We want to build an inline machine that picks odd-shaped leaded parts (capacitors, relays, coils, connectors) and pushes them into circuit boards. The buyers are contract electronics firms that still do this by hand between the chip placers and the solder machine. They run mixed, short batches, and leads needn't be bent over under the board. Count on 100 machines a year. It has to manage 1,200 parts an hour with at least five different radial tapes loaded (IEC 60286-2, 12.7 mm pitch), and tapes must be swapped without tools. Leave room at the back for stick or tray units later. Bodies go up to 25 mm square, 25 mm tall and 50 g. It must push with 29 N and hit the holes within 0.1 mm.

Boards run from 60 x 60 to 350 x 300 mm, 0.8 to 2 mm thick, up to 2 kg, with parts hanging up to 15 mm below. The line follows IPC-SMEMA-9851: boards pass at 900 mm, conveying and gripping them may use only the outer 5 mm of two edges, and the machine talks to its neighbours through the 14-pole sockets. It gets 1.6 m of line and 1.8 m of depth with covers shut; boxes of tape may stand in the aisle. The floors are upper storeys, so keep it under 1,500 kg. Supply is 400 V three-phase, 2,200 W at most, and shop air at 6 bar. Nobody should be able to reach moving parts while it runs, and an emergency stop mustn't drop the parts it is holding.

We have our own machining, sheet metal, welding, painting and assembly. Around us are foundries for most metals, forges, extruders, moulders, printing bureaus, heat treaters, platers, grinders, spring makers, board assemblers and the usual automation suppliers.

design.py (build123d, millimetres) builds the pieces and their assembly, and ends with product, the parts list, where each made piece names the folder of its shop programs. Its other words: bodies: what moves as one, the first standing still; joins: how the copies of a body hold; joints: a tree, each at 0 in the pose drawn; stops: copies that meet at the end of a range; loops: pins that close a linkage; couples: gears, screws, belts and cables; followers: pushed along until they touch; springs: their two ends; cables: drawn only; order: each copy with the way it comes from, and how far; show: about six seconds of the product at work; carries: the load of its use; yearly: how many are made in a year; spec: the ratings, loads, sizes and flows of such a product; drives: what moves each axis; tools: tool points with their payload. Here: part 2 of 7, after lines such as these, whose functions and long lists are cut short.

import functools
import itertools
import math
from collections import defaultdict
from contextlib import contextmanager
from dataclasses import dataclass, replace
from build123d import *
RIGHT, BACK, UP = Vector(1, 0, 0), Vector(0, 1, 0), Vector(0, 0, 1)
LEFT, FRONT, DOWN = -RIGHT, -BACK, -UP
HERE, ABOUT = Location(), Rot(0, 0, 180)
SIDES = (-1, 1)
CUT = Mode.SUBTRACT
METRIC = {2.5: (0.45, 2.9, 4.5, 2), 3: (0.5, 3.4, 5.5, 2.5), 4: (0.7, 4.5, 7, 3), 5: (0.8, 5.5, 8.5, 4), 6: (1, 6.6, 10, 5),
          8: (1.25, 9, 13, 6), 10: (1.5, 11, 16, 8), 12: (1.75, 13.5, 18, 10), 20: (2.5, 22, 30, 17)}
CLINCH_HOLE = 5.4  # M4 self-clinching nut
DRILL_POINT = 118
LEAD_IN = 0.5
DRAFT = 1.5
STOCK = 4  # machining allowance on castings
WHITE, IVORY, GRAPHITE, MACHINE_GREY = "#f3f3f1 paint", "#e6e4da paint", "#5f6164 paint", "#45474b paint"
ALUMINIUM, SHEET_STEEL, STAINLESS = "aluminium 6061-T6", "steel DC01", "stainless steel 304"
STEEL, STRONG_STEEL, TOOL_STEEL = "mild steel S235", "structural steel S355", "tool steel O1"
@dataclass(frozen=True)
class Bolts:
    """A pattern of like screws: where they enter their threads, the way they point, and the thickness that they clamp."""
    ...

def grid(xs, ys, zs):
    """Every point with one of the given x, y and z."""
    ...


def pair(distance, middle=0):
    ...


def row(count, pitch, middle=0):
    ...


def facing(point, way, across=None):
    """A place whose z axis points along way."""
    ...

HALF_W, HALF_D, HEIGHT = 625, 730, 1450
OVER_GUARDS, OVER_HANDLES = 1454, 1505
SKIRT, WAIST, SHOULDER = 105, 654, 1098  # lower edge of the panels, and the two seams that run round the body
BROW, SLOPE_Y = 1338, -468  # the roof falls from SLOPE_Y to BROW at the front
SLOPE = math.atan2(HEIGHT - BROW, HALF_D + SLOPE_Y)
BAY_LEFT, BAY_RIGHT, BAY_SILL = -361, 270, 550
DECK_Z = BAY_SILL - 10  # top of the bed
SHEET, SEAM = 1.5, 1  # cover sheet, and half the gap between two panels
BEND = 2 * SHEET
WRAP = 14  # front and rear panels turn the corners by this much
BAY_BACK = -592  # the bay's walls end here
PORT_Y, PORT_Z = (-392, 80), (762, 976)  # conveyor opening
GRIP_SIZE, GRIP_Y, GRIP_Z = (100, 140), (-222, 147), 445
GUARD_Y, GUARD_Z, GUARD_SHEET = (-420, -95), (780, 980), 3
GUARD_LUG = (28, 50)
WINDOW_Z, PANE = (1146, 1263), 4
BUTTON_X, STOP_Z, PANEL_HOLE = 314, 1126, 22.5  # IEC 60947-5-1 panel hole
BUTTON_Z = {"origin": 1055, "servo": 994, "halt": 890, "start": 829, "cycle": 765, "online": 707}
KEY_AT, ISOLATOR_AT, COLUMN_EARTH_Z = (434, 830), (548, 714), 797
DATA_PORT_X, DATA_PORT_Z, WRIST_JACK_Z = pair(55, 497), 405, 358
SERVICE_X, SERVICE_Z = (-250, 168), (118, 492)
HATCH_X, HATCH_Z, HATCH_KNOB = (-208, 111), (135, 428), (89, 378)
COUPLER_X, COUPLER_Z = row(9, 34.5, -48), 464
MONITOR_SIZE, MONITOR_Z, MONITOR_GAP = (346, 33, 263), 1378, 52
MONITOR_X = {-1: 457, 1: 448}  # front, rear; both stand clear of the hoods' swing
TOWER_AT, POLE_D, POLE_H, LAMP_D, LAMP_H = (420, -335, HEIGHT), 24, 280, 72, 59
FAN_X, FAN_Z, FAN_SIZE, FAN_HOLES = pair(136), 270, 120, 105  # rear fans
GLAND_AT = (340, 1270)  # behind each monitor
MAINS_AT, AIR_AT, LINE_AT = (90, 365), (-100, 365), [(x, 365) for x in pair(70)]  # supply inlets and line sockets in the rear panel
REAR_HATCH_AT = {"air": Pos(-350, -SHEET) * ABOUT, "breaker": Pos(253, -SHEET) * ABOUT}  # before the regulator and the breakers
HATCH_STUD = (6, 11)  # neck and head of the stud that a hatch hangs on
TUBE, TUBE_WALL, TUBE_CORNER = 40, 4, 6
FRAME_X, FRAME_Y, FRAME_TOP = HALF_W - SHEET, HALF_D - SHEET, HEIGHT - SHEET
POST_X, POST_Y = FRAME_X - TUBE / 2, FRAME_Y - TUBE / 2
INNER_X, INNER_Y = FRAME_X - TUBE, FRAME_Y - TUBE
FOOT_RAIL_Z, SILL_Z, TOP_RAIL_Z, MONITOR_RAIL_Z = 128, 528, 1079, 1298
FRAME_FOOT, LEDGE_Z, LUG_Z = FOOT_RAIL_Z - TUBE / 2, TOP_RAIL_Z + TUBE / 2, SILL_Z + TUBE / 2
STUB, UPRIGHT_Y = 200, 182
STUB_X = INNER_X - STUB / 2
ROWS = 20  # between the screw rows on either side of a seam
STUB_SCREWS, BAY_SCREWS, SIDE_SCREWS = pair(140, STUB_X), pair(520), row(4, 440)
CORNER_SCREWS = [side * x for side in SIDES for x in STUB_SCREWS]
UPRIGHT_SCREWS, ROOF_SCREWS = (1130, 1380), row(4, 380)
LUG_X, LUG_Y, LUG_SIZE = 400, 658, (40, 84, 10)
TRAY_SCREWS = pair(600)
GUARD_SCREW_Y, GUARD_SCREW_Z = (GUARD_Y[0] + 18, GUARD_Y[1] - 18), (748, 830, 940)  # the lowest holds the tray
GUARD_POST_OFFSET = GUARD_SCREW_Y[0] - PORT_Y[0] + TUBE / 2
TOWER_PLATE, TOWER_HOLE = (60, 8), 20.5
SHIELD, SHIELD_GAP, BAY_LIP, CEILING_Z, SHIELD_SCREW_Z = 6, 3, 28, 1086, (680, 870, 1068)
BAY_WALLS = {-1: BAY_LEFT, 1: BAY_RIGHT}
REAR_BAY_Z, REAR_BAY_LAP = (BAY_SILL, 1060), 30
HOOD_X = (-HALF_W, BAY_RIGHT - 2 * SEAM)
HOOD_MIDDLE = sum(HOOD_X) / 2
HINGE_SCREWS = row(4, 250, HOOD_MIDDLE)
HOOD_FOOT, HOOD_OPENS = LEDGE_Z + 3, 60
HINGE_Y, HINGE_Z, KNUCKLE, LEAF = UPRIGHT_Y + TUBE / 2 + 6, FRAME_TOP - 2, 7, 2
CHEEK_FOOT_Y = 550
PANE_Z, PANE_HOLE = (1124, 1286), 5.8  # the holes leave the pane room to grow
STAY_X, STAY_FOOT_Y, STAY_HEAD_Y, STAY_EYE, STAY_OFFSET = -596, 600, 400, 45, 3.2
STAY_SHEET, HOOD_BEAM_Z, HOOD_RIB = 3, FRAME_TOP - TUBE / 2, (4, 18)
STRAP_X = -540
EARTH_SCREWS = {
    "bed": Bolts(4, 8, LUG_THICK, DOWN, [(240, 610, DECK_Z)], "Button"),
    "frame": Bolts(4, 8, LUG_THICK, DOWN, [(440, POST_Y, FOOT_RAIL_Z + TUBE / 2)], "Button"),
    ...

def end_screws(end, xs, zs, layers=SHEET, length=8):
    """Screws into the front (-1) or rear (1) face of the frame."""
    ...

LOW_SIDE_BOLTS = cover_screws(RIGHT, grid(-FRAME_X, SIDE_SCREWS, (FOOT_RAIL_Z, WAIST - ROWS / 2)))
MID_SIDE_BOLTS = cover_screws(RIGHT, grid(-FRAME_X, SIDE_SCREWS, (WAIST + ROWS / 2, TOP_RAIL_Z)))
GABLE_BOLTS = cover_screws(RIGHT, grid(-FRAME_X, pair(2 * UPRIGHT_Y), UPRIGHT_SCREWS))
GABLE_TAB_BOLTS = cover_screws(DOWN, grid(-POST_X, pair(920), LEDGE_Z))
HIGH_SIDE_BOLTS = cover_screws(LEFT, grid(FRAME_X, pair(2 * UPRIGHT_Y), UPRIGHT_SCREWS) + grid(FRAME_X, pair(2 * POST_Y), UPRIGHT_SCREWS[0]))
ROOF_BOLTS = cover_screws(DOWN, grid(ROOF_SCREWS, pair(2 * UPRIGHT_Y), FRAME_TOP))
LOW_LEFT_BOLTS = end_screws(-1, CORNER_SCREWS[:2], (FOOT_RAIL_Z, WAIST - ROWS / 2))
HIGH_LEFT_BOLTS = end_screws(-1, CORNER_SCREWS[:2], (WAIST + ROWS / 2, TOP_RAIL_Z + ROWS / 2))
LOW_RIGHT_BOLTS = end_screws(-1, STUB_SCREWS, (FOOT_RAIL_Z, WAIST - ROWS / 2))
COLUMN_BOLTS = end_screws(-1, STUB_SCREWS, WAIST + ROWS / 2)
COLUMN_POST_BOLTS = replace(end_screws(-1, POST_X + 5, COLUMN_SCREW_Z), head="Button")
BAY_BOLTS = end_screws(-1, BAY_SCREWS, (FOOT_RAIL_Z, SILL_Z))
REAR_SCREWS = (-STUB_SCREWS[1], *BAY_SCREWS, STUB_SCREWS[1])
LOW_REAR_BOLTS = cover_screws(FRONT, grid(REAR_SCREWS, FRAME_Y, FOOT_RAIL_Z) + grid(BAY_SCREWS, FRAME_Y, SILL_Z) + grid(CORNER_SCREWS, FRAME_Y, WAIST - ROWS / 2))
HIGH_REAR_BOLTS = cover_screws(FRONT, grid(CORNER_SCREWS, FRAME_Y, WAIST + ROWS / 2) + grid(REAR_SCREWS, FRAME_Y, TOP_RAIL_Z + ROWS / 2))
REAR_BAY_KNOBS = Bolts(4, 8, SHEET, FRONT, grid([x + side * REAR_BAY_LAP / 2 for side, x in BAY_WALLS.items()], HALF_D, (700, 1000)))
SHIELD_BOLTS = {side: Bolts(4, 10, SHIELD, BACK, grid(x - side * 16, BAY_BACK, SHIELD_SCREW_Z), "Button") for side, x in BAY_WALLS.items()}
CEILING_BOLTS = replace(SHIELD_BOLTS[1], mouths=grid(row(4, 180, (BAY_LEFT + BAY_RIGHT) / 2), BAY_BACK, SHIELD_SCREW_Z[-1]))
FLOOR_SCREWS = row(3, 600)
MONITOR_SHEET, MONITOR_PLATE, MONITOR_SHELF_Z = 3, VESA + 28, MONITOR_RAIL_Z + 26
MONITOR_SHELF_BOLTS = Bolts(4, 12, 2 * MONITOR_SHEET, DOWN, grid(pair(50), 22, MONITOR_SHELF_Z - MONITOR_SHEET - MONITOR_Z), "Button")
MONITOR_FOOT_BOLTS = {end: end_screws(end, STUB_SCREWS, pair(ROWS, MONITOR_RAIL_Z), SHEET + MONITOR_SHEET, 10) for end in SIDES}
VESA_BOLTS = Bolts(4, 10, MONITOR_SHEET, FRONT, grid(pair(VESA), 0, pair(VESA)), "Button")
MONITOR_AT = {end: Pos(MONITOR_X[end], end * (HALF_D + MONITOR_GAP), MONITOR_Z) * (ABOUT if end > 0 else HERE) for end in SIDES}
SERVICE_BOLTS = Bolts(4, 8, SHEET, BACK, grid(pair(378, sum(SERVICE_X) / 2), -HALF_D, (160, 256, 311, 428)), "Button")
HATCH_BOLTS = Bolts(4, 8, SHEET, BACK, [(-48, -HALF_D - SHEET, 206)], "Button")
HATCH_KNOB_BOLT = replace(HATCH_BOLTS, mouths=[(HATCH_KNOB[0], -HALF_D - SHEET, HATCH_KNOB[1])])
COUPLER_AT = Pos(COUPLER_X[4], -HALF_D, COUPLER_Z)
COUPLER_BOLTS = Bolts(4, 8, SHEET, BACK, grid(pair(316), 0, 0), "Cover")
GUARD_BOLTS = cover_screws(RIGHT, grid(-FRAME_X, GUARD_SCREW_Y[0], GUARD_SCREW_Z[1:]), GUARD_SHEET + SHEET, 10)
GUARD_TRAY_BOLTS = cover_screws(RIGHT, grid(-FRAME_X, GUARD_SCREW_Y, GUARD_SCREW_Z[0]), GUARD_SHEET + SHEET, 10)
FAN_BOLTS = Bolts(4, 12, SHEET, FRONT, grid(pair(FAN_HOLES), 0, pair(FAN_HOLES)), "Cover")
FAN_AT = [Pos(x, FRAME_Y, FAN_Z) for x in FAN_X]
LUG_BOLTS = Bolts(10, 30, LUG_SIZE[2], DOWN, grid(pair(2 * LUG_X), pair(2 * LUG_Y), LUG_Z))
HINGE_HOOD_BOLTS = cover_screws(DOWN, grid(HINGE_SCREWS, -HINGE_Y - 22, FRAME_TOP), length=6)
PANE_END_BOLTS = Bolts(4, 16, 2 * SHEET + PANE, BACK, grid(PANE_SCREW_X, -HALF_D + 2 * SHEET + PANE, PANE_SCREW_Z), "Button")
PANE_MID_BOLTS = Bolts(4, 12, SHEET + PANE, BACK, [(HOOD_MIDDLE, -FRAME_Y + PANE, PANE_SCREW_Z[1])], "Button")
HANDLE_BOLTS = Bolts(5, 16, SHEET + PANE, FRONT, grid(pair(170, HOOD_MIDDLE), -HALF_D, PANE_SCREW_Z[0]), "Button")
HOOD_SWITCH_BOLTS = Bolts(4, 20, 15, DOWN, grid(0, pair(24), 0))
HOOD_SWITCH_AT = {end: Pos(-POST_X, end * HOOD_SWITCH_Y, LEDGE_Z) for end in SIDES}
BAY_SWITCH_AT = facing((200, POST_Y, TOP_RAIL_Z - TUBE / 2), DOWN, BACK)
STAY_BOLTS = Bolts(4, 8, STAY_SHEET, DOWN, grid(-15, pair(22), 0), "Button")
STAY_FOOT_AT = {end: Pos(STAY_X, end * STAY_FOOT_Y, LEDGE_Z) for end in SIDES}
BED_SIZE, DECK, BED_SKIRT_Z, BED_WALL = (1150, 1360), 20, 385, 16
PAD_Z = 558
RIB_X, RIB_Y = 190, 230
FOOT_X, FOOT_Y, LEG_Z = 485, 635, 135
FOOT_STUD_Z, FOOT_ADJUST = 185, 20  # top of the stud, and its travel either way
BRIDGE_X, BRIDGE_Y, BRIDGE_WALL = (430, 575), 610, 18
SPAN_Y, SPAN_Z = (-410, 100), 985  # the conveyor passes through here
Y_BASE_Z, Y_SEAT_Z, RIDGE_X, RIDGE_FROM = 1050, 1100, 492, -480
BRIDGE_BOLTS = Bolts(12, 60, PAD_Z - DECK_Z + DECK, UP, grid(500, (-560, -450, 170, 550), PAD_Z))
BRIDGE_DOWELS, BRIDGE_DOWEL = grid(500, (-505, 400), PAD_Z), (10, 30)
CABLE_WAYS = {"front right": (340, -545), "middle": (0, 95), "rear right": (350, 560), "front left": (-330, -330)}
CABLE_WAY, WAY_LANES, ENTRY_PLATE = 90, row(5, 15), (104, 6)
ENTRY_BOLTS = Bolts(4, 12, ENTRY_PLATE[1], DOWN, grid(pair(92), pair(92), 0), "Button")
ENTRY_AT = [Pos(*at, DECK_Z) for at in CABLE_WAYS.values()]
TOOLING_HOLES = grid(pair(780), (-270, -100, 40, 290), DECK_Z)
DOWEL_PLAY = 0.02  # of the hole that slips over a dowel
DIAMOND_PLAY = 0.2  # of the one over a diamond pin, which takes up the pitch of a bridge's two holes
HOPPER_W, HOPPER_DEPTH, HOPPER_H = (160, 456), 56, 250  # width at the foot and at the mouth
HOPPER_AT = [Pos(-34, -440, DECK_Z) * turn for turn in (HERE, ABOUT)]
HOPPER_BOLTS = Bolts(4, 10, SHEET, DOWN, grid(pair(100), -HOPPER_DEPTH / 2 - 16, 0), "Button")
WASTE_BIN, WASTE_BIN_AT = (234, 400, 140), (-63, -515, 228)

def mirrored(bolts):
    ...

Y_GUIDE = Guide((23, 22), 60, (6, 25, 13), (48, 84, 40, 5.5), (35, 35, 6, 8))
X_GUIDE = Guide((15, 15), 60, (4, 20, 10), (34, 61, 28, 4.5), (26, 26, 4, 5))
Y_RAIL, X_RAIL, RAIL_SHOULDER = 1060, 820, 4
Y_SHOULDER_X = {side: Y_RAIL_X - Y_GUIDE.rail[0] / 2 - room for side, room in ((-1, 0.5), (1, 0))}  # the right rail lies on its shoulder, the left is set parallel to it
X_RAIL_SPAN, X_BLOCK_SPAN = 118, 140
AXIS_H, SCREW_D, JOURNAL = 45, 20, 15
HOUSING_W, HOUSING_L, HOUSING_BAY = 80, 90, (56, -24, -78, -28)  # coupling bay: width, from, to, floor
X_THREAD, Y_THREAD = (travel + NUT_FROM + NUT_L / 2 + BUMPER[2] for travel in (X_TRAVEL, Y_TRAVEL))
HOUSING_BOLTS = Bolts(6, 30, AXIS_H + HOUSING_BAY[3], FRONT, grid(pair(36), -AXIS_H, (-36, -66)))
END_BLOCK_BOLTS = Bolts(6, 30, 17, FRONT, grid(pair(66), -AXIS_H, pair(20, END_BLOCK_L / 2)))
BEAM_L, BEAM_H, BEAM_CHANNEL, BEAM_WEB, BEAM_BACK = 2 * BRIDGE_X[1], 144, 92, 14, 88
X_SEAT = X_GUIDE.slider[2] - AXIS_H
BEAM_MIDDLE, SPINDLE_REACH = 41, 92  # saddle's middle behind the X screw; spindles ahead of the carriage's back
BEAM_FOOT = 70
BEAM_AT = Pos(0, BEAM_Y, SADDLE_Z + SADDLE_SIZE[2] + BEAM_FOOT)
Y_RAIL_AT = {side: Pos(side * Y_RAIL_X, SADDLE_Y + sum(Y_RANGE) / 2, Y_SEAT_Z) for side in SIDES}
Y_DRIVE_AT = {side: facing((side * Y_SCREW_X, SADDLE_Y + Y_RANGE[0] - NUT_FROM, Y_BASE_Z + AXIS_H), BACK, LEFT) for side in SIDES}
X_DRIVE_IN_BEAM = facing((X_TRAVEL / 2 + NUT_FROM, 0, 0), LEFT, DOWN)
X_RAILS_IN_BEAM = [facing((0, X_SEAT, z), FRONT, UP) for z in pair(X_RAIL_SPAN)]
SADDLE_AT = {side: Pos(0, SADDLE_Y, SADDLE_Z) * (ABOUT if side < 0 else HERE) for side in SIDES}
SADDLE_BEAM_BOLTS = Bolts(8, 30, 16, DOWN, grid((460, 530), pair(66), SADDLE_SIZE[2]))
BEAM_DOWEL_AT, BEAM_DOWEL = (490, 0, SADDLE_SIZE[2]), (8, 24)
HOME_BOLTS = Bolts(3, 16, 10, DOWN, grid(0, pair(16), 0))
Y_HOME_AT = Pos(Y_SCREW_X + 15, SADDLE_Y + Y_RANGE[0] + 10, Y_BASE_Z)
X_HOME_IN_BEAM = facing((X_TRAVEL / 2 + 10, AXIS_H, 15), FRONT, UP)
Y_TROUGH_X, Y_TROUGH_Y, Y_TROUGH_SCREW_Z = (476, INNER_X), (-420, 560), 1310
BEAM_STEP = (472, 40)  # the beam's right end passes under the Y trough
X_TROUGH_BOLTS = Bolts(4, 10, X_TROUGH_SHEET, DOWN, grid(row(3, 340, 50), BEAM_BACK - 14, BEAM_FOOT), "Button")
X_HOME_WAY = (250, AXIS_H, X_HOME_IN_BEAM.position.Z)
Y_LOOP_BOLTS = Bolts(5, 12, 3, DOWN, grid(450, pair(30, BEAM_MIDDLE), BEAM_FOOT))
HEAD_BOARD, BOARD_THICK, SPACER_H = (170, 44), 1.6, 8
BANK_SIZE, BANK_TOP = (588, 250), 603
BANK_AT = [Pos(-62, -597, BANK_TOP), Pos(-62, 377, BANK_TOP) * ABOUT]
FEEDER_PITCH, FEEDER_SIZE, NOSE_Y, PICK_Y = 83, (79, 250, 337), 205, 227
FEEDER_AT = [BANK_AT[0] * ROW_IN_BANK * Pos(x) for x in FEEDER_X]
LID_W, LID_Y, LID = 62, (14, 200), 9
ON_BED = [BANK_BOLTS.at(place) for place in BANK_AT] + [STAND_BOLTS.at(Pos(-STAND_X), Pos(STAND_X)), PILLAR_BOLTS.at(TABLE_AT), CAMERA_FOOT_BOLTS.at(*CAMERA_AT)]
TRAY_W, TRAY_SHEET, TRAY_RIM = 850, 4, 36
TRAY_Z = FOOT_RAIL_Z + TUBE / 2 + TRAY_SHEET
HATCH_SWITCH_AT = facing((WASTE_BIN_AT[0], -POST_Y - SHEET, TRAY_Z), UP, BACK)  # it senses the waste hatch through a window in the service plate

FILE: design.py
HATCH_SWITCH_BOLTS = replace(HOOD_SWITCH_BOLTS, length=25, grip=15 + TRAY_SHEET, mouths=grid(0, pair(24), -TRAY_SHEET)).at(HATCH_SWITCH_AT)
FLOOR_BOLTS = Bolts(4, 8, SHEET, DOWN, grid(POST_X, FLOOR_SCREWS, TRAY_Z - TRAY_SHEET), "Button")
RIM_BOLTS = Bolts(4, 8, SHEET, LEFT, grid(TRAY_W / 2, row(3, 500), TRAY_Z + 18), "Button")
BIN_SHELF_BOLTS = Bolts(4, 8, SHEET, DOWN, grid(pair(WASTE_BIN[0] + 32, WASTE_BIN_AT[0]), pair(300, WASTE_BIN_AT[1]), TRAY_Z), "Button")
UNIT_FOOT = (12, 2)  # how far a unit's feet stand out, and their thickness
UNITS = {  # width, depth, height, and where each stands
    "breaker": ((54, 80, 75), [(350, 600), (288, 600)]),
    "transformer": ((260, 150, 170), [(120, 560)]),
    "contactor": ((45, 80, 85), [(280, 440), (340, 440)]),
    "safety relay": ((45, 200, 110), [(340, 265)]),
    "amplifier": ((60, 185, 165), [(x, 40) for x in row(3, 100, 240)]),
    "supply 24": ((115, 215, 50), [(-10, 270), (150, -190)]),
    "supply 48": ((115, 215, 50), [(160, 300)]),
    "fuses": ((70, 130, 110), [(-150, 250), (270, -190)]),
    "backup": ((100, 200, 150), [(-300, 230)]),
    "computer": ((320, 260, 160), [(-210, -135)]),
    "stepper driver": ((120, 200, 60), [(25, -20)]),
    "pump": ((140, 220, 160), [(-150, 540)]),
    "regulator": ((60, 110, 150), [(-340, 560)]),
    "dump valve": ((60, 110, 130), [(-350, 415)]),
    "valve block": ((50, 90, 60), [(-265, 415)]),
    "earth bar": ((16, 110, 16), [(385, 440)]),
}
IO_BOARD = (150, 70)
IO_BOARD_AT = Pos(-150, 80, TRAY_Z + SPACER_H)
IO_SOCKETS = {"supply": (-52, 26), "bus": (-34, 26), "tower": (14, 26), "air": (32, 26), "left fan": (47, 26), "right fan": (58, 26),
              "buttons": (-40, -26), **{f"sensor {k}": (x, -26) for k, x in enumerate(row(3, 18, 34), 1)}}
IO_BOARD_POINTS = grid(row(3, IO_BOARD[0] / 2 - 5), pair(IO_BOARD[1] - 10), 0)


def unit_bolts(name):
    width, depth, _ = UNITS[name][0]
    return Bolts(4, 8, UNIT_FOOT[1], DOWN, grid(pair(width - 30) if width > 130 else 0, pair(depth + UNIT_FOOT[0]), 0))


def unit_places(name):
    return [Pos(*at, TRAY_Z) for at in UNITS[name][1]]


# ---------------------------------------------------------------- features
PIECES, NAMES = {}, {}


def listed(entry):
    def enter(make):
        name = make.__name__.removeprefix("make_").replace("_", " ").capitalize()
        make = functools.cache(make)
        NAMES[make], PIECES[name] = name, entry(name)
        return make
    return enter


def made(material, finish, **more):
    return listed(lambda name: {"folder": name.lower().replace(" ", "_"), "material": material, "finish": finish, **more})


def bought(title, finish="steel", grams=None, **more):
    return listed(lambda name: {"bought": title, "finish": finish, **({"grams": grams} if grams else {}), **more})


def thread(d, start, end, male=False, pitch=None):
    return {"male": male, "d": d, "pitch": pitch or METRIC[d][0], "from": tuple(Vector(start)), "to": tuple(Vector(end))}


def threads(bolts, depth):
    return [thread(bolts.d, p, Vector(p) + bolts.way * depth) for p in bolts.mouths]


def block(x, y, z, mode=Mode.ADD, round_along=None, radius=0):
    """A box between limits; a single number is a width about zero."""
    (x0, x1), (y0, y1), (z0, z1) = (sorted(v) if isinstance(v, (tuple, list)) else pair(v) for v in (x, y, z))
    box = Solid.make_box(x1 - x0, y1 - y0, z1 - z0, Plane((x0, y0, z0)))
    add(box.fillet(radius, box.edges().filter_by(round_along)) if radius else box, mode=mode)


def revolved(outline):
    """The solid of an outline of (diameter, z) about the z axis."""
    points = [Vector(d / 2, 0, z) for d, z in outline]
    points = [p for p, q in zip(points, points[1:] + points[:1]) if (p - q).length > 1e-6]
    return Solid.revolve(Face(Wire.make_polygon(points)), 360, Axis.Z)


def turned(*outline, bore=0, at=HERE, mode=Mode.ADD):
    """Revolves the outer profile (diameter, z), solid or round a plain bore."""
    add(at * revolved([(bore, outline[0][1]), *outline, (bore, outline[-1][1])]), mode=mode)


def rods(d, length, points, way, mode=Mode.ADD):
    add([Solid.make_cylinder(d / 2, length, Plane(Vector(p), z_dir=way)) for p in points], mode=mode)


def holes(points, way, *steps, lead=0, blind=False):
    """Stepped holes: (diameter, depth) from the mouth inward; blind ones end in the drill's point."""
    outline, top = [(0, 0), (steps[0][0] + 2 * lead, 0)], lead
    for d, depth in steps:
        outline += [(d, top), (d, depth)]
        top = depth
    tool = revolved([*outline, (0, top + blind * d / 2 / math.tan(math.radians(DRILL_POINT / 2)))])
    add([facing(p, way) * tool for p in points], mode=CUT)


def clearance(*patterns, sunk=0):
    """Clearance holes, counterbored if the heads are sunk."""
    for bolts in patterns:
        _, free, head, _ = METRIC[bolts.d]
        steps = [(head + 1, sunk)] if sunk else []
        holes([p - bolts.way * sunk for p in bolts.seats], bolts.way, *steps, (free, sunk + bolts.grip))


def tapped(*patterns, through=0):
    """Tapped holes, blind with their drilled run-out, or through a wall of that thickness."""
    for bolts in patterns:
        pitch = METRIC[bolts.d][0]
        deep = math.ceil(bolts.length - bolts.grip + 1.5 * pitch)
        steps = [(bolts.d, through)] if through else [(bolts.d, deep), (round(bolts.d - pitch + 0.01, 1), math.ceil(deep + 2 * pitch))]
        holes(bolts.mouths, bolts.way, *steps, blind=not through)


def outline(plane, corners, radii=None):
    """A face through corners (u, v) or (u, v, corner radius) on the plane."""
    with BuildSketch(plane) as sketch:
        Polygon(*[c[:2] for c in corners], align=None)
        for corner in corners:
            if radius := corner[2] if len(corner) > 2 else radii:
                fillet(sketch.vertices().sort_by_distance((*corner[:2], 0))[0], radius)
    return sketch.sketch


def prism(plane, span, corners, radii=None, mode=Mode.ADD):
    """Extrudes an outline between two offsets from its plane."""
    start, end = sorted(span) if isinstance(span, (tuple, list)) else pair(span)
    extrude(outline(plane.offset(start), corners, radii), end - start, dir=plane.z_dir, mode=mode)


ALONG_X = Plane.YZ  # outlines in (y, z), extruded along x
ALONG_Y = Plane.ZX  # outlines in (z, x), extruded along y
ALONG_Z = Plane.XY  # outlines in (x, y), extruded along z


def folded(plane, span, path, thick):
    """A strip of sheet on the left of the path (on the right, if thick is negative), bent at an inside radius of one thickness."""
    points = [Vector(*p) for p in path]
    ways = [(b - a).normalized() for a, b in zip(points, points[1:])]
    near, far = [], []
    for point, before, after in zip(points, ways[:1] + ways, ways + ways[-1:]):
        turn = before.cross(after).Z * thick
        mitre = UP.cross(before + after) * (thick / (1 + before.dot(after)))
        outer, inner = (0, 0) if abs(turn) < 1e-6 else (2 * abs(thick), abs(thick))
        near.append((point.X, point.Y, outer if turn > 0 else inner))
        far.append((point.X + mitre.X, point.Y + mitre.Y, inner if turn > 0 else outer))
    prism(plane, span, near + far[::-1])


def drafted(plane, width, height, corner, depth, root=0):
    """A rounded block that narrows away from the plane by the draft, its far edges blended."""
    with BuildPart(mode=Mode.PRIVATE) as piece:
        with BuildSketch(plane):
            RectangleRounded(width, height, corner)
        extrude(amount=depth, taper=DRAFT)
        if root:
            fillet(piece.faces().sort_by(Axis(plane.origin, plane.z_dir))[-1].edges(), root)
    return piece.part


def hexagon(across, start, end, mode=Mode.ADD):
    corner = across / math.sqrt(3)
    prism(ALONG_Z, (start, end), [(corner * math.cos(k * math.pi / 3), corner * math.sin(k * math.pi / 3)) for k in range(6)], mode=mode)


# ---------------------------------------------------------------- cover frame
def tube(plane, span):
    for size, corner, mode in ((TUBE, TUBE_CORNER, Mode.ADD), (TUBE - 2 * TUBE_WALL, TUBE_CORNER - TUBE_WALL, CUT)):
        half = size / 2
        prism(plane, span, [(-half, -half), (half, -half), (half, half), (-half, half)], corner, mode)


def tube_taps(way, stations):
    """M4 holes in the wall that the screws meet; stations lie on the tube's middle plane."""
    holes([Vector(p) - way * TUBE / 2 for p in stations], way, (4, TUBE_WALL))


@made(STEEL, IVORY)
def make_left_post():
    with BuildPart() as post:
        tube(ALONG_Z, (FRAME_FOOT, LEDGE_Z))
    return post.part


@made(STEEL, IVORY)
def make_right_post():
    with BuildPart() as post:
        tube(ALONG_Z, (FRAME_FOOT, MONITOR_RAIL_Z + TUBE / 2))
        tube_taps(LEFT, grid(0, 0, UPRIGHT_SCREWS[0]))
        tapped(COLUMN_POST_BOLTS.within(Pos(POST_X, -POST_Y)), through=TUBE_WALL)
    return post.part


@made(STEEL, IVORY)
def make_foot_side_rail():
    with BuildPart() as rail:
        tube(ALONG_Y, 2 * INNER_Y)
        tube_taps(RIGHT, grid(0, SIDE_SCREWS, 0))
        tube_taps(DOWN, grid(0, FLOOR_SCREWS, 0))
    return rail.part


@made(STEEL, IVORY)
def make_waist_side_rail():
    with BuildPart() as rail:
        tube(ALONG_Y, 2 * INNER_Y)
        tube_taps(RIGHT, grid(0, SIDE_SCREWS, pair(ROWS)))
    return rail.part


@made(STEEL, IVORY)
def make_top_side_rail():
    with BuildPart() as rail:
        tube(ALONG_Y, 2 * INNER_Y)
        tube_taps(RIGHT, grid(0, SIDE_SCREWS, 0))
        for bolts in (GABLE_TAB_BOLTS, STAY_BOLTS.at(*STAY_FOOT_AT.values()), HOOD_SWITCH_BOLTS.at(*HOOD_SWITCH_AT.values())):
            tapped(bolts.within(Pos(-POST_X, 0, TOP_RAIL_Z)), through=TUBE_WALL)
    return rail.part


@made(STEEL, IVORY)
def make_foot_cross_rail():
    with BuildPart() as rail:
        tube(ALONG_X, 2 * INNER_X)
        tube_taps(BACK, grid([*CORNER_SCREWS, *BAY_SCREWS], 0, 0))
        tube_taps(DOWN, grid([*TRAY_SCREWS, -EARTH_SCREWS["frame"].mouths[0][0]], 0, 0))
        tapped(HATCH_SWITCH_BOLTS.within(Pos(0, -POST_Y, FOOT_RAIL_Z)), through=TUBE_WALL)
    return rail.part


@made(STEEL, IVORY)
def make_sill():
    with BuildPart() as rail:
        tube(ALONG_X, 2 * INNER_X)
        tube_taps(BACK, grid(BAY_SCREWS, 0, 0))
    return rail.part


@made(STEEL, IVORY)
def make_rear_rail():
    with BuildPart() as rail:
        tube(ALONG_X, 2 * INNER_X)
        tube_taps(FRONT, grid(REAR_SCREWS, 0, ROWS / 2))
        tapped(HOOD_SWITCH_BOLTS.at(BAY_SWITCH_AT).within(Pos(0, POST_Y, TOP_RAIL_Z)), through=TUBE_WALL)
    return rail.part


@made(STEEL, IVORY)
def make_stub():
    with BuildPart() as stub:
        tube(ALONG_X, STUB)
        tube_taps(BACK, grid([x - STUB_X for x in STUB_SCREWS], 0, pair(ROWS)))
    return stub.part


@made(STEEL, IVORY)
def make_upright():
    with BuildPart() as upright:
        tube(ALONG_Z, (LEDGE_Z, FRAME_TOP - TUBE))
        tube_taps(RIGHT, grid(0, 0, UPRIGHT_SCREWS))
        tube_taps(LEFT, grid(0, 0, Y_TROUGH_SCREW_Z))
    return upright.part


@made(STEEL, IVORY)
def make_roof_beam():
    with BuildPart() as beam:
        tube(ALONG_X, 2 * FRAME_X)
        tube_taps(DOWN, grid(ROOF_SCREWS, 0, 0))
        for way in (BACK, FRONT):
            tube_taps(way, grid(HINGE_SCREWS, 0, 0))
        tube_taps(UP, grid(STRAP_X, 0, 0))
    return beam.part


def guard_post(top, screws):
    """Stands on the waist rail behind the port panel, on either side of the machine."""
    with BuildPart() as post:
        tube(ALONG_Z, (WAIST + TUBE / 2, top))
        for way in (RIGHT, LEFT):
            tube_taps(way, grid(0, GUARD_POST_OFFSET, screws))
    return post.part


@made(STEEL, IVORY)
def make_guard_post():
    return guard_post(TOP_RAIL_Z - TUBE / 2, GUARD_SCREW_Z)


@made(STEEL, IVORY)
def make_tray_post():
    return guard_post(PORT_Z[0], GUARD_SCREW_Z[0])


@made(STEEL, IVORY)
def make_tower_plate():
    """Carries the signal tower under the roof's sheet."""
    (width, thick), (x, y, _) = TOWER_PLATE, TOWER_AT
    (left, right), root, tip = pair(width, x), -UPRIGHT_Y - TUBE / 2, y - width / 2
    with BuildPart() as plate:
        prism(ALONG_Z, (FRAME_TOP - thick, FRAME_TOP), [(left, root), (left, tip, 8), (right, tip, 8), (right, root)])
        holes([(x, y, FRAME_TOP)], DOWN, (TOWER_HOLE, thick))
    return plate.part


@made(STEEL, IVORY)
def make_frame_lug():
    width, length, thick = LUG_SIZE
    with BuildPart() as lug:
        block(width, (-18, length - 18), (0, thick), round_along=Axis.Z, radius=5)
        holes([(0, 0, 0)], UP, (METRIC[LUG_BOLTS.d][1], thick))
    return lug.part


# ---------------------------------------------------------------- panels, each about the body's origin
SIDE_SKIN, FRONT_SKIN = (-HALF_W, -FRAME_X), (-HALF_D, -FRAME_Y)
SIDE_LENGTH = 2 * (HALF_D - WRAP - SEAM)
LOW, MIDDLE = (SKIRT, WAIST - SEAM), (WAIST + SEAM, SHOULDER - SEAM)


def front_holes(d, points, y=-HALF_D):
    holes([(x, y, z) for x, z in points], BACK, (d, SHEET))


@made(SHEET_STEEL, WHITE)
def make_low_side_panel():
    with BuildPart() as panel:
        folded(ALONG_Y, SIDE_LENGTH, [(LOW[1], -HALF_W), (SKIRT, -HALF_W), (SKIRT, -HALF_W + 20)], -SHEET)
        for y in GRIP_Y:
            block(SIDE_SKIN, pair(GRIP_SIZE[0] - 12, y), pair(GRIP_SIZE[1] - 12, GRIP_Z), CUT, Axis.X, 3)
        clearance(LOW_SIDE_BOLTS)
    return panel.part


@made(SHEET_STEEL, WHITE)
def make_port_panel():
    with BuildPart() as panel:
        block(SIDE_SKIN, SIDE_LENGTH, MIDDLE)
        block(SIDE_SKIN, PORT_Y, PORT_Z, CUT, Axis.X, 3)
        clearance(MID_SIDE_BOLTS, GUARD_BOLTS, GUARD_TRAY_BOLTS)
    return panel.part


@made(SHEET_STEEL, WHITE)
def make_gable():
    """The fixed side wall between the cheeks of the two hoods."""
    foot, top = CHEEK_FOOT_Y - 4 * SEAM, HINGE_Y - 3 * SEAM
    with BuildPart() as panel:
        prism(ALONG_X, SIDE_SKIN, [(-foot, LEDGE_Z + BEND), (foot, LEDGE_Z + BEND), (top, FRAME_TOP), (-top, FRAME_TOP)])
        for end in SIDES:
            folded(ALONG_Y, (end * (UPRIGHT_Y + TUBE), end * (foot - 20)), [(LEDGE_Z + 10, -HALF_W), (LEDGE_Z, -HALF_W), (LEDGE_Z, -HALF_W + 34)], -SHEET)
        clearance(GABLE_BOLTS, GABLE_TAB_BOLTS)
    return panel.part


@made(SHEET_STEEL, WHITE)
def make_high_side_panel():
    edge, lap, drop = SIDE_LENGTH / 2, FRAME_Y - SEAM, SHEET / math.cos(SLOPE) + 0.2
    with BuildPart() as panel:
        prism(ALONG_X, (FRAME_X, HALF_W), [(-edge, SHOULDER + SEAM), (edge, SHOULDER + SEAM), (edge, MONITOR_RAIL_Z + SEAM), (lap, MONITOR_RAIL_Z + SEAM), (lap, FRAME_TOP, 3),
                                           (SLOPE_Y + 2, FRAME_TOP), (-lap, BROW - drop), (-lap, MONITOR_RAIL_Z + SEAM), (-edge, MONITOR_RAIL_Z + SEAM)])
        clearance(HIGH_SIDE_BOLTS)
    return panel.part


@made(SHEET_STEEL, WHITE)
def make_roof():
    with BuildPart() as roof:
        foot = MONITOR_RAIL_Z + SEAM
        folded(ALONG_X, (BAY_RIGHT, HALF_W), [(-HALF_D, foot), (-HALF_D, BROW), (SLOPE_Y, HEIGHT), (HALF_D, HEIGHT), (HALF_D, foot)], -SHEET)
        block((-HALF_W, BAY_RIGHT), 2 * HINGE_Y - KNUCKLE - 2 * SEAM, (FRAME_TOP, HEIGHT))
        holes([TOWER_AT], DOWN, (TOWER_HOLE, SHEET))
        clearance(ROOF_BOLTS)
        for end in SIDES:
            clearance(end_screws(end, STUB_SCREWS, MONITOR_RAIL_Z + ROWS / 2))
    return roof.part


def front_panel(side, heights, wall_from=None):
    """A panel beside the bay: it turns the body's corner, and folds back to wall the bay; the upper ones end in a lip for the shield."""
    inner = BAY_WALLS[side]
    corner = [(side * HALF_W, WRAP - HALF_D), (side * HALF_W, -HALF_D)]
    wall = [(inner, -HALF_D), (inner, BAY_BACK - SHEET)]
    if wall_from is None:
        folded(ALONG_Z, heights, corner + wall, -side * SHEET)
        folded(ALONG_Z, (heights[0], CEILING_Z - 2), [(inner, BAY_BACK - 20), (inner, BAY_BACK), (inner - side * BAY_LIP, BAY_BACK)], -side * SHEET)
        holes(SHIELD_BOLTS[side].mouths, BACK, (CLINCH_HOLE, SHEET))
    else:
        folded(ALONG_Z, (wall_from, heights[1]), corner + wall, -side * SHEET)
        folded(ALONG_Z, (heights[0], wall_from), corner + wall[:1], -side * SHEET)
        block((inner, inner + side * (BEND + SHEET)), FRONT_SKIN, (wall_from - 2, wall_from), CUT)  # bend relief


@made(SHEET_STEEL, WHITE)
def make_low_left_panel():
    with BuildPart() as panel:
        front_panel(-1, LOW, BAY_SILL + 2)
        clearance(LOW_LEFT_BOLTS)
    return panel.part


@made(SHEET_STEEL, WHITE)
def make_high_left_panel():
    with BuildPart() as panel:
        front_panel(-1, MIDDLE)
        clearance(HIGH_LEFT_BOLTS)
    return panel.part


@made(SHEET_STEEL, WHITE)
def make_low_right_panel():
    with BuildPart() as panel:
        front_panel(1, LOW, BAY_SILL + 2)
        front_holes(PANEL_HOLE, [(x, DATA_PORT_Z) for x in DATA_PORT_X])
        front_holes(12.5, [(sum(DATA_PORT_X) / 2, WRIST_JACK_Z)])
        clearance(LOW_RIGHT_BOLTS)
    return panel.part


@made(SHEET_STEEL, WHITE)
def make_control_column():
    with BuildPart() as panel:
        front_panel(1, (WAIST + SEAM, MONITOR_RAIL_Z - SEAM))
        front_holes(PANEL_HOLE, [(BUTTON_X, STOP_Z), ISOLATOR_AT, *((BUTTON_X, z) for z in BUTTON_Z.values())])
        front_holes(12.5, [KEY_AT, GLAND_AT])
        clearance(COLUMN_BOLTS, COLUMN_POST_BOLTS, EARTH_SCREWS["column"], end_screws(-1, STUB_SCREWS, MONITOR_RAIL_Z - ROWS / 2))
    return panel.part


@made(SHEET_STEEL, "#e2e3e5 paint")
def make_bay_panel():
    with BuildPart() as panel:
        folded(ALONG_X, (BAY_LEFT + SEAM, BAY_RIGHT - SEAM), [(-HALF_D, SKIRT), (-HALF_D, BAY_SILL), (-HALF_D + TUBE, BAY_SILL)], -SHEET)
        block((SERVICE_X[0] + 32, SERVICE_X[1] - 32), FRONT_SKIN, (SERVICE_Z[0] + 27, SERVICE_Z[1] - 10), CUT, Axis.Y, 5)
        holes(SERVICE_BOLTS.mouths, BACK, (CLINCH_HOLE, SHEET))
        clearance(BAY_BOLTS)
    return panel.part


@made("PC", "clear")
def make_bay_shield():
    """No finger passes between it and the feeders, and it keeps their lids on."""
    skin, corner, places = (BAY_BACK - SHIELD, BAY_BACK), 3.2, [at.position.X for at in FEEDER_AT]
    reach, top = FEEDER_SIZE[0] / 2 + SHIELD_GAP, BANK_TOP + FEEDER_SIZE[2] + SHIELD_GAP
    with BuildPart() as shield:
        block((BAY_LEFT + 4, BAY_RIGHT - 4), skin, (BAY_SILL + 2, CEILING_Z - 4))
        block((-HALF_W, BANK_AT[0].position.X + BANK_SIZE[0] / 2 + SHIELD_GAP), skin, (DECK_Z, BANK_TOP + SHIELD_GAP), CUT, Axis.Y, corner)
        block((places[0] - reach, places[-1] + reach), skin, (DECK_Z, top), CUT, Axis.Y, corner)
        for x in places:
            block(pair(LID_W + 2 * SHIELD_GAP, x), skin, (BANK_TOP, top + LID), CUT, Axis.Y, corner)
        for bolts in (*SHIELD_BOLTS.values(), CEILING_BOLTS):
            holes(bolts.seats, BACK, (PANE_HOLE, SHIELD))
    return shield.part


@made(SHEET_STEEL, GRAPHITE)
def make_bay_ceiling():
    """Its rear flange stiffens the shield; the hood's rail shuts over its front one."""
    front = 18 - HALF_D
    with BuildPart() as ceiling:
        folded(ALONG_X, (BAY_LEFT + SEAM, BAY_RIGHT - SEAM), [(front, LEDGE_Z), (front, CEILING_Z), (BAY_BACK - SHEET, CEILING_Z)], SHEET)
        folded(ALONG_X, (BAY_LEFT + BAY_LIP + SEAM, BAY_RIGHT - BAY_LIP - SEAM), [(BAY_BACK - 20, CEILING_Z), (BAY_BACK, CEILING_Z), (BAY_BACK, CEILING_Z - 32)], SHEET)
        holes(CEILING_BOLTS.mouths, BACK, (CLINCH_HOLE, SHEET))
    return ceiling.part


def hatch_opening(at=HERE):
    """With a slot that the hatch's stud drops into, and the hole for its knob's nut."""
    skin, (x, _, z), neck = (-HALF_D - SHEET, -HALF_D), HATCH_BOLTS.mouths[0], HATCH_STUD[0]
    with Locations(at):
        block((HATCH_X[0] + 18, HATCH_KNOB[0] - 25), skin, (225, HATCH_Z[1] - 18), CUT, Axis.Y, 5)
        block(pair(neck + 0.4, x), skin, (z - neck / 2, HATCH_KNOB[1]), CUT, Axis.Y, neck / 2)
        holes(HATCH_KNOB_BOLT.mouths, BACK, (CLINCH_HOLE, SHEET))


@made(SHEET_STEEL, "#e2e3e5 paint")
def make_service_plate():
    skin = (-HALF_D - SHEET, -HALF_D)
    with BuildPart() as plate:
        block(SERVICE_X, skin, SERVICE_Z, round_along=Axis.Y, radius=3)
        hatch_opening()
        block(pair(60, WASTE_BIN_AT[0]), skin, (145, 185), CUT, Axis.Y, 5)  # the hatch's switch looks through here
        front_holes(15, [(x, COUPLER_Z) for x in COUPLER_X], skin[0])
        clearance(SERVICE_BOLTS, COUPLER_BOLTS.at(COUPLER_AT))
    return plate.part


@made(SHEET_STEEL, "#e9eaeb paint")
def make_hatch():
    with BuildPart() as hatch:
        block(HATCH_X, (-HALF_D - 2 * SHEET, -HALF_D - SHEET), HATCH_Z, round_along=Axis.Y, radius=4)
        clearance(HATCH_BOLTS, HATCH_KNOB_BOLT)
    return hatch.part


REAR_PATH = [(-HALF_W, HALF_D - WRAP), (-HALF_W, HALF_D), (HALF_W, HALF_D), (HALF_W, HALF_D - WRAP)]


def rear_bay():
    block((BAY_LEFT, BAY_RIGHT), (FRAME_Y, HALF_D), REAR_BAY_Z, CUT, Axis.Y, 5)


@made(SHEET_STEEL, WHITE)
def make_low_rear_panel():
    with BuildPart() as panel:
        folded(ALONG_Z, LOW, REAR_PATH, -SHEET)
        with BuildSketch(Plane.XZ.offset(-HALF_D)):
            with Locations([(x, FAN_Z) for x in FAN_X]), GridLocations(0, 12, 1, 8):
                SlotOverall(90, 6)
        extrude(amount=SHEET, mode=CUT)
        rear_bay()
        for at in REAR_HATCH_AT.values():
            hatch_opening(at)
        front_holes(PANEL_HOLE, [MAINS_AT, *LINE_AT], FRAME_Y)
        front_holes(12.5, [AIR_AT], FRAME_Y)
        clearance(LOW_REAR_BOLTS, FAN_BOLTS.at(*FAN_AT), EARTH_SCREWS["rear panel"])
    return panel.part


@made(SHEET_STEEL, WHITE)
def make_high_rear_panel():
    with BuildPart() as panel:
        folded(ALONG_Z, (WAIST + SEAM, MONITOR_RAIL_Z - SEAM), REAR_PATH, -SHEET)
        block((-HALF_W, BAY_RIGHT), (HALF_D - WRAP, HALF_D), (MIDDLE[1], HEIGHT), CUT)
        rear_bay()
        holes(REAR_BAY_KNOBS.mouths, FRONT, (CLINCH_HOLE, SHEET))
        front_holes(PANEL_HOLE, [(BUTTON_X, STOP_Z + ROWS)], FRAME_Y)
        front_holes(12.5, [GLAND_AT], FRAME_Y)
        clearance(HIGH_REAR_BOLTS, end_screws(1, STUB_SCREWS, MONITOR_RAIL_Z - ROWS / 2))
    return panel.part


@made(SHEET_STEEL, WHITE)
def make_rear_bay_cover():
    with BuildPart() as cover:
        block((BAY_LEFT - REAR_BAY_LAP, BAY_RIGHT + REAR_BAY_LAP), (HALF_D, HALF_D + SHEET), (REAR_BAY_Z[0] - 12, REAR_BAY_Z[1] + 12), round_along=Axis.Y, radius=4)
        clearance(REAR_BAY_KNOBS)
    return cover.part


def guard():
    tip, (width, high) = -OVER_GUARDS / 2, GUARD_LUG
    with BuildPart() as plate:
        folded(ALONG_Z, GUARD_Z, [(tip, GUARD_Y[0]), (-HALF_W, GUARD_Y[0]), (-HALF_W, PORT_Y[0])], GUARD_SHEET)
        prism(ALONG_Y, (GUARD_Y[0], GUARD_Y[0] + GUARD_SHEET), [(GUARD_Z[1], tip), (GUARD_Z[1] + high, tip, 8), (GUARD_Z[1] + high, tip + width, 8), (GUARD_Z[1], tip + width)])
        clearance(GUARD_BOLTS)
    return plate.part


@made(STEEL, "white paint")
def make_left_guard():
    return guard()


@made(STEEL, "white paint")
def make_right_guard():
    return mirror(guard(), Plane.YZ)


@made(STEEL, "#47484b paint")
def make_guard_tray():
    tip = -OVER_GUARDS / 2
    with BuildPart() as tray:
        folded(ALONG_Y, GUARD_Y, [(GUARD_Z[0] - SEAM / 2, tip), (GUARD_Z[0] - SEAM / 2, -HALF_W), (GUARD_SCREW_Z[0] - 12, -HALF_W)], GUARD_SHEET)
        clearance(GUARD_TRAY_BOLTS)
    return tray.part

def monitor_bracket(end):
    path = [(end * HALF_D, MONITOR_RAIL_Z - TUBE / 2), (end * HALF_D, MONITOR_SHELF_Z), (end * (HALF_D + MONITOR_GAP - 4), MONITOR_SHELF_Z)]
    with BuildPart() as bracket:
        folded(ALONG_X, (MONITOR_X[end] - MONITOR_PLATE / 2, STUB_SCREWS[1] + 14), path, -end * MONITOR_SHEET)
        clearance(MONITOR_FOOT_BOLTS[end], MONITOR_SHELF_BOLTS.at(MONITOR_AT[end]))
    return bracket.part


@made(STRONG_STEEL, WHITE)
def make_monitor_plate():
    """About the middle of the monitor's back; it stands on the bracket's shelf."""
    shelf = MONITOR_SHELF_Z - MONITOR_Z
    with BuildPart() as plate:
        folded(ALONG_X, MONITOR_PLATE, [(0, MONITOR_PLATE / 2), (0, shelf), (36, shelf)], MONITOR_SHEET)
        clearance(VESA_BOLTS, MONITOR_SHELF_BOLTS)
    return plate.part


@made(STRONG_STEEL, WHITE)
def make_front_monitor_bracket():
    return monitor_bracket(-1)


@made(STRONG_STEEL, WHITE)
def make_rear_monitor_bracket():
    return monitor_bracket(1)


# ---------------------------------------------------------------- hoods
HOOD_EDGE = HINGE_Y + KNUCKLE / 2 + SHEET
TO_REAR = Pos(2 * HOOD_MIDDLE) * ABOUT  # turns what is symmetric about the hood's middle to the rear hood


@made(SHEET_STEEL, WHITE)
def make_front_hood():
    with BuildPart() as hood:
        folded(ALONG_X, HOOD_X, [(-HALF_D, WINDOW_Z[1]), (-HALF_D, BROW), (SLOPE_Y, HEIGHT), (-HOOD_EDGE, HEIGHT)], -SHEET)
        clearance(HINGE_HOOD_BOLTS, PANE_END_BOLTS, PANE_MID_BOLTS)
    return hood.part


@made(SHEET_STEEL, WHITE)
def make_rear_hood():
    with BuildPart() as hood:
        folded(ALONG_X, HOOD_X, [(HALF_D, WINDOW_Z[1]), (HALF_D, HEIGHT), (HOOD_EDGE, HEIGHT)], SHEET)
        clearance(*(bolts.at(TO_REAR) for bolts in (HINGE_HOOD_BOLTS, PANE_END_BOLTS, PANE_MID_BOLTS)))
    return hood.part


def cheek(end):
    """The hood's left wall; its flanges are spot welded under the hood and screwed behind the pane."""
    face, flange = HALF_D - SHEET - PANE, 28
    top = FRAME_TOP - BEND
    drop = (SHEET + BEND) / math.cos(SLOPE)
    crown = [(face - BEND, top)] if end > 0 else [(face - BEND, BROW - drop + (HALF_D - face + BEND) * math.tan(SLOPE)), (-SLOPE_Y - (drop - SHEET - BEND) / math.tan(SLOPE), top)]
    with BuildPart() as piece:
        prism(ALONG_X, SIDE_SKIN, [(end * y, z) for y, z in [(CHEEK_FOOT_Y, HOOD_FOOT), (face - BEND, HOOD_FOOT), *crown, (HOOD_EDGE, top)]])
        folded(ALONG_Z, PANE_Z, [(-HALF_W, end * (face - 10)), (-HALF_W, end * face), (flange - HALF_W, end * face)], -end * SHEET)
        for span in [(HOOD_EDGE + 40, STAY_HEAD_Y - 30), (STAY_HEAD_Y + 30, face - 20)][:1 + (end > 0)]:
            folded(ALONG_Y, [end * y for y in span], [(top - 10, -HALF_W), (FRAME_TOP, -HALF_W), (FRAME_TOP, 20 - HALF_W)], SHEET)
        if end < 0:
            with Locations(Pos(0, -HALF_D, BROW) * Rot(math.degrees(SLOPE), 0, 0)):
                add(cheek_flange(math.hypot(HALF_D + SLOPE_Y, HEIGHT - BROW)))
        clearance(PANE_END_BOLTS.at(HERE if end < 0 else TO_REAR))
    return piece.part


def cheek_flange(length):
    with BuildPart(mode=Mode.PRIVATE) as flange:
        folded(ALONG_Y, (20, length - 15), [(-SHEET - 10, -HALF_W), (-SHEET, -HALF_W), (-SHEET, 20 - HALF_W)], SHEET)
    return flange.part


@made(SHEET_STEEL, WHITE)
def make_front_cheek():
    return cheek(-1)


@made(SHEET_STEEL, WHITE)
def make_rear_cheek():
    return cheek(1)


@made(STEEL, WHITE)
def make_hood_beam():
    """Takes the gas spring's push, and carries it in torsion to the rib at the hood's free end."""
    with BuildPart() as beam:
        tube(ALONG_X, (-FRAME_X, HOOD_X[1] - HOOD_RIB[0]))
        tube_taps(UP, grid(STRAP_X, 0, 0))
    return beam.part


def hood_rib(end):
    thick, deep = HOOD_RIB
    foot, under, (near, far) = PANE_Z[1] + 4, FRAME_TOP - TUBE, pair(TUBE, STAY_HEAD_Y)

    def crown(inset, radius):
        """The hood's line, so far inside it."""
        if end > 0:
            return [(HALF_D - inset, HEIGHT - inset, radius)]
        brow = BROW - inset / math.cos(SLOPE) + inset * math.tan(SLOPE)
        return [(-SLOPE_Y - inset * math.tan(SLOPE / 2), HEIGHT - inset, radius), (HALF_D - inset, brow, radius)]

    corners = [(HOOD_EDGE, FRAME_TOP, 0), *crown(SHEET, BEND), (FRAME_Y, foot, 0), (FRAME_Y - deep, foot, 0), *crown(SHEET + deep, BEND)[::-1],
               (far + deep, FRAME_TOP - deep, 0), (far, under, 0), (near, under, 0), (near - deep, FRAME_TOP - deep, 0), (HOOD_EDGE, FRAME_TOP - deep, 0)]
    with BuildPart() as rib:
        prism(ALONG_X, (HOOD_X[1] - thick, HOOD_X[1]), [(end * y, z, radius) for y, z, radius in corners])
    return rib.part


@made(STEEL, WHITE)
def make_front_hood_rib():
    return hood_rib(-1)


@made(STEEL, WHITE)
def make_rear_hood_rib():
    return hood_rib(1)


@made(SHEET_STEEL, WHITE)
def make_hood_rail():
    with BuildPart() as rail:
        folded(ALONG_X, HOOD_X, [(-HALF_D, WINDOW_Z[0]), (-HALF_D, HOOD_FOOT), (20 - HALF_D, HOOD_FOOT)], SHEET)
        for x in HOOD_X:  # corner notches that clear the cheek
            block(pair(2 * BEND, x), (BEND + SHEET - HALF_D, 20 - HALF_D), (HOOD_FOOT, HOOD_FOOT + SHEET), CUT)
        clearance(PANE_END_BOLTS, HANDLE_BOLTS)
    return rail.part


@made(SHEET_STEEL, WHITE)
def make_hood_stile():
    """Ties the hood's free end to its lower rail behind the pane."""
    face = PANE - FRAME_Y
    with BuildPart() as stile:
        folded(ALONG_Z, PANE_Z, [(HOOD_X[1] - 28, face), (HOOD_X[1], face), (HOOD_X[1], face + 20)], SHEET)
        clearance(PANE_END_BOLTS)
    return stile.part


@made("PC", "#131416 plastic")
def make_pane():
    with BuildPart() as pane:
        block(HOOD_X, (-FRAME_Y, PANE - FRAME_Y), PANE_Z)
        for bolts in (PANE_END_BOLTS, PANE_MID_BOLTS, HANDLE_BOLTS):
            holes([(x, -FRAME_Y, z) for x, _, z in bolts.mouths], BACK, (PANE_HOLE, PANE))
    return pane.part


@made(STEEL, WHITE)
def make_stay_bracket():
    with BuildPart() as bracket:
        folded(ALONG_Y, 40, [(0, -23), (0, 0), (STAY_EYE + 12, 0)], -STAY_SHEET)
        holes([(0, 0, STAY_EYE)], LEFT, (5.1, STAY_SHEET))
        clearance(STAY_BOLTS)
    return bracket.part


# ---------------------------------------------------------------- castings
@functools.cache
def cast_pad(width, length, high):
    """A drafted pad, blended into a patch of the wall under z = 0."""
    with BuildPart(mode=Mode.PRIVATE) as pad:
        block(width + 8, length + 8, (-2, 0))
        add(drafted(Plane.XY, width, length, 10, high))
        fillet(pad.faces().filter_by(Plane.XY).sort_by(Axis.Z)[1].inner_wires()[0].edges(), 3)
    return pad.part


@functools.cache
def bed_casting():
    """The bed as it leaves the sand, parted at its deck."""
    width, depth = BED_SIZE
    below = Plane((0, 0, DECK_Z), x_dir=RIGHT, z_dir=DOWN)
    walls_x = (-width / 2 + BED_WALL / 2, -RIB_X, RIB_X, width / 2 - BED_WALL / 2)
    walls_y = (-depth / 2 + BED_WALL / 2, -RIB_Y, RIB_Y, depth / 2 - BED_WALL / 2)
    pads = [((side * sum(BRIDGE_X) / 2 - side * 3, (y0 + y1) / 2), (BRIDGE_X[1] - BRIDGE_X[0] - 6, y1 - y0), PAD_Z) for side in SIDES for y0, y1 in ((-BRIDGE_Y, SPAN_Y[0]), (SPAN_Y[1], BRIDGE_Y))]
    pads += [(p[:2], (44, 34), LUG_Z) for p in LUG_BOLTS.mouths]
    pads += [(tuple(p)[:2], (44, 44), PAD_Z) for bolts in ON_BED for p in bolts.mouths]
    with BuildPart() as bed:
        add(drafted(below, width, depth, 30, DECK_Z - BED_SKIRT_Z))
        add([drafted(Plane(((x0 + x1) / 2, (y0 + y1) / 2, BED_SKIRT_Z)), x1 - x0 - BED_WALL + 4, y1 - y0 - BED_WALL + 4, 24, DECK_Z - DECK - BED_SKIRT_Z, 10)
             for x0, x1 in zip(walls_x, walls_x[1:]) for y0, y1 in zip(walls_y, walls_y[1:])], mode=CUT)
        add([drafted(Plane((x, y, DECK_Z - 10), x_dir=RIGHT, z_dir=DOWN), 146, 74, 26, DECK_Z - 10 - LEG_Z) for x in pair(2 * FOOT_X + 16) for y in pair(2 * FOOT_Y)])
        add([Pos(*at, DECK_Z) * cast_pad(*size, top + STOCK - DECK_Z) for at, size, top in pads])
        add([drafted(Plane((*at, DECK_Z - DECK)), CABLE_WAY, CABLE_WAY, 25, DECK) for at in CABLE_WAYS.values()], mode=CUT)
        add(drafted(Plane(HOPPER_AT[0].position + DOWN * DECK), HOPPER_W[0] + 10, HOPPER_DEPTH + 2, 8, DECK), mode=CUT)
    return bed.part


@made("cast iron", MACHINE_GREY)
def make_bed():
    stud_room = FOOT_STUD_Z + FOOT_ADJUST - LEG_Z
    with BuildPart() as bed:
        add(bed_casting())
        block(*BED_SIZE, (PAD_Z, PAD_Z + STOCK), CUT)
        for x, y, _ in LUG_BOLTS.mouths:
            block(pair(50, x), pair(50, y), (LUG_Z, PAD_Z), CUT)
        clearance(BRIDGE_BOLTS, mirrored(BRIDGE_BOLTS))
        holes([(side * x, y, z) for side in SIDES for x, y, z in BRIDGE_DOWELS], DOWN, (BRIDGE_DOWEL[0], 17), lead=LEAD_IN, blind=True)
        holes(TOOLING_HOLES, DOWN, (METRIC[6][1], DECK))
        holes(grid(pair(2 * FOOT_X), pair(2 * FOOT_Y), LEG_Z), UP, (20, stud_room + 4), (17.5, stud_room + 12), blind=True)
        tapped(LUG_BOLTS, EARTH_SCREWS["bed"], ENTRY_BOLTS.at(*ENTRY_AT), HOPPER_BOLTS.at(*HOPPER_AT))
        tapped(*ON_BED)
    return bed.part


@functools.cache
def bridge_casting():
    """The right-hand bridge as it leaves the sand, parted at its inner face."""
    inner, outer = BRIDGE_X
    lean = (outer - inner) * math.tan(math.radians(DRAFT))
    foot, top, crest = PAD_Z - 2 - lean, Y_BASE_Z + 2 + lean, Y_SEAT_Z + RAIL_SHOULDER + STOCK
    under, parting = Y_BASE_Z - 30, ALONG_X.offset(inner)
    with BuildPart() as bridge:
        extrude(outline(parting, [(-BRIDGE_Y, foot), (SPAN_Y[0], foot), (SPAN_Y[0], under, 20), (SPAN_Y[1], under, 20), (SPAN_Y[1], foot), (BRIDGE_Y, foot), (BRIDGE_Y, top), (-BRIDGE_Y, top)], 6),
                outer - inner, taper=DRAFT)
        add(drafted(Plane((inner, sum(SPAN_Y) / 2, SPAN_Z + 25), x_dir=BACK, z_dir=RIGHT), SPAN_Y[1] - SPAN_Y[0] + 24, 50, 6, BRIDGE_WALL))
        add(drafted(Plane((inner, (RIDGE_FROM + BRIDGE_Y - 4) / 2, (crest + under + 10) / 2), x_dir=BACK, z_dir=RIGHT), BRIDGE_Y - 4 - RIDGE_FROM, crest - under - 10, 6, RIDGE_X - inner))
        middle = (SPAN_Y[1] + BRIDGE_Y) / 2
        bays = ((-BRIDGE_Y + 10, SPAN_Y[0] - 10), (SPAN_Y[1] + 10, middle), (middle, BRIDGE_Y - 10))
        floor = PAD_Z + 38
        add([drafted(Plane((outer, (y0 + y1) / 2, (floor + under) / 2), x_dir=BACK, z_dir=LEFT), y1 - y0 - BRIDGE_WALL + 4, under - floor, 22, outer - inner - BRIDGE_WALL, 10) for y0, y1 in bays], mode=CUT)
    return bridge.part


def bridge(side):
    with BuildPart() as piece:
        add(bridge_casting())
        length = 2 * BRIDGE_Y
        block(BRIDGE_X, length, (PAD_Z - 10, PAD_Z), CUT)
        block((RIDGE_X, BRIDGE_X[1]), length, (Y_BASE_Z, Y_SEAT_Z), CUT)
        block((Y_SHOULDER_X[side], BRIDGE_X[1]), length, (Y_SEAT_Z, Y_SEAT_Z + 20), CUT)
        block(BRIDGE_X, length, (Y_SEAT_Z + RAIL_SHOULDER, Y_SEAT_Z + 20), CUT)
        tapped(BRIDGE_BOLTS, Y_GUIDE.rail_bolts(Y_RAIL).at(Y_RAIL_AT[1]), *(bolts.at(Y_DRIVE_AT[1]) for bolts in (HOUSING_BOLTS, END_BLOCK_BOLTS.at(Pos(0, 0, Y_THREAD)))))
        tapped(HOME_BOLTS.at(Y_HOME_AT))
        for at, play in zip(BRIDGE_DOWELS, (DOWEL_PLAY, DIAMOND_PLAY)):
            holes([at], UP, (BRIDGE_DOWEL[0] + play, 17), lead=LEAD_IN, blind=True)
    return piece.part if side > 0 else mirror(piece.part, Plane.YZ)


@made("cast iron", MACHINE_GREY)
def make_right_bridge():
    return bridge(1)


@made("cast iron", MACHINE_GREY)
def make_left_bridge():
    return bridge(-1)


@functools.cache
def beam_casting():
    """The beam as it leaves the sand, about the X screw's axis; parted at the back of its web."""
    parting = AXIS_H + BEAM_WEB
    ahead, behind = (Plane((0, parting, 0), x_dir=RIGHT, z_dir=way) for way in (FRONT, BACK))
    front = X_SEAT - RAIL_SHOULDER + 1 - STOCK
    with BuildPart() as beam:
        add(drafted(ahead, BEAM_L, BEAM_H + 4, 6, parting - front))
        add(drafted(behind, BEAM_L, BEAM_H + 4, 6, BEAM_BACK - parting))
        add(drafted(Plane((0, front, 0), x_dir=RIGHT, z_dir=BACK), BEAM_L + 100, BEAM_CHANNEL + 2, 10, AXIS_H - 3 - front, 4), mode=CUT)
        add([drafted(Plane((x, BEAM_BACK, 0), x_dir=RIGHT, z_dir=FRONT), 266, BEAM_CHANNEL + 4, 14, BEAM_BACK - parting, 6) for x in row(4, 282)], mode=CUT)
    return beam.part


@made("aluminium A356", IVORY)
def make_beam():
    with BuildPart() as beam:
        add(beam_casting())
        for side in SIDES:
            block(BEAM_L, (-AXIS_H, BEAM_BACK), (side * BEAM_FOOT, side * BEAM_H), CUT)
        block(BEAM_L, (-AXIS_H, X_SEAT), (-X_RAIL_SPAN / 2 - X_GUIDE.rail[0] / 2, BEAM_H), CUT)
        block(BEAM_L, (-AXIS_H, X_SEAT - RAIL_SHOULDER + 1), 2 * BEAM_H, CUT)
        block(BEAM_L, (0, AXIS_H), HOUSING_W + 4, CUT)
        block((BEAM_STEP[0], BEAM_L), (-AXIS_H, BEAM_BACK), (BEAM_STEP[1], BEAM_H), CUT)
        tapped(X_GUIDE.rail_bolts(X_RAIL).at(*X_RAILS_IN_BEAM), Y_LOOP_BOLTS, X_TROUGH_BOLTS)
        holes(grid(pair(2 * BEAM_DOWEL_AT[0]), BEAM_MIDDLE, -BEAM_FOOT), UP, (BEAM_DOWEL[0] + DOWEL_PLAY, 14), lead=LEAD_IN, blind=True)
        for side in SIDES:
            clearance(SADDLE_BEAM_BOLTS.at(SADDLE_AT[side]).within(BEAM_AT), sunk=2 * BEAM_FOOT - SADDLE_BEAM_BOLTS.grip)  # the driver passes the upper flange
        tapped(*(bolts.at(X_DRIVE_IN_BEAM) for bolts in (HOUSING_BOLTS, END_BLOCK_BOLTS.at(Pos(0, 0, X_THREAD)))), HOME_BOLTS.at(X_HOME_IN_BEAM), through=BEAM_WEB)
        holes([X_HOME_WAY], BACK, (9, BEAM_WEB))
    return beam.part
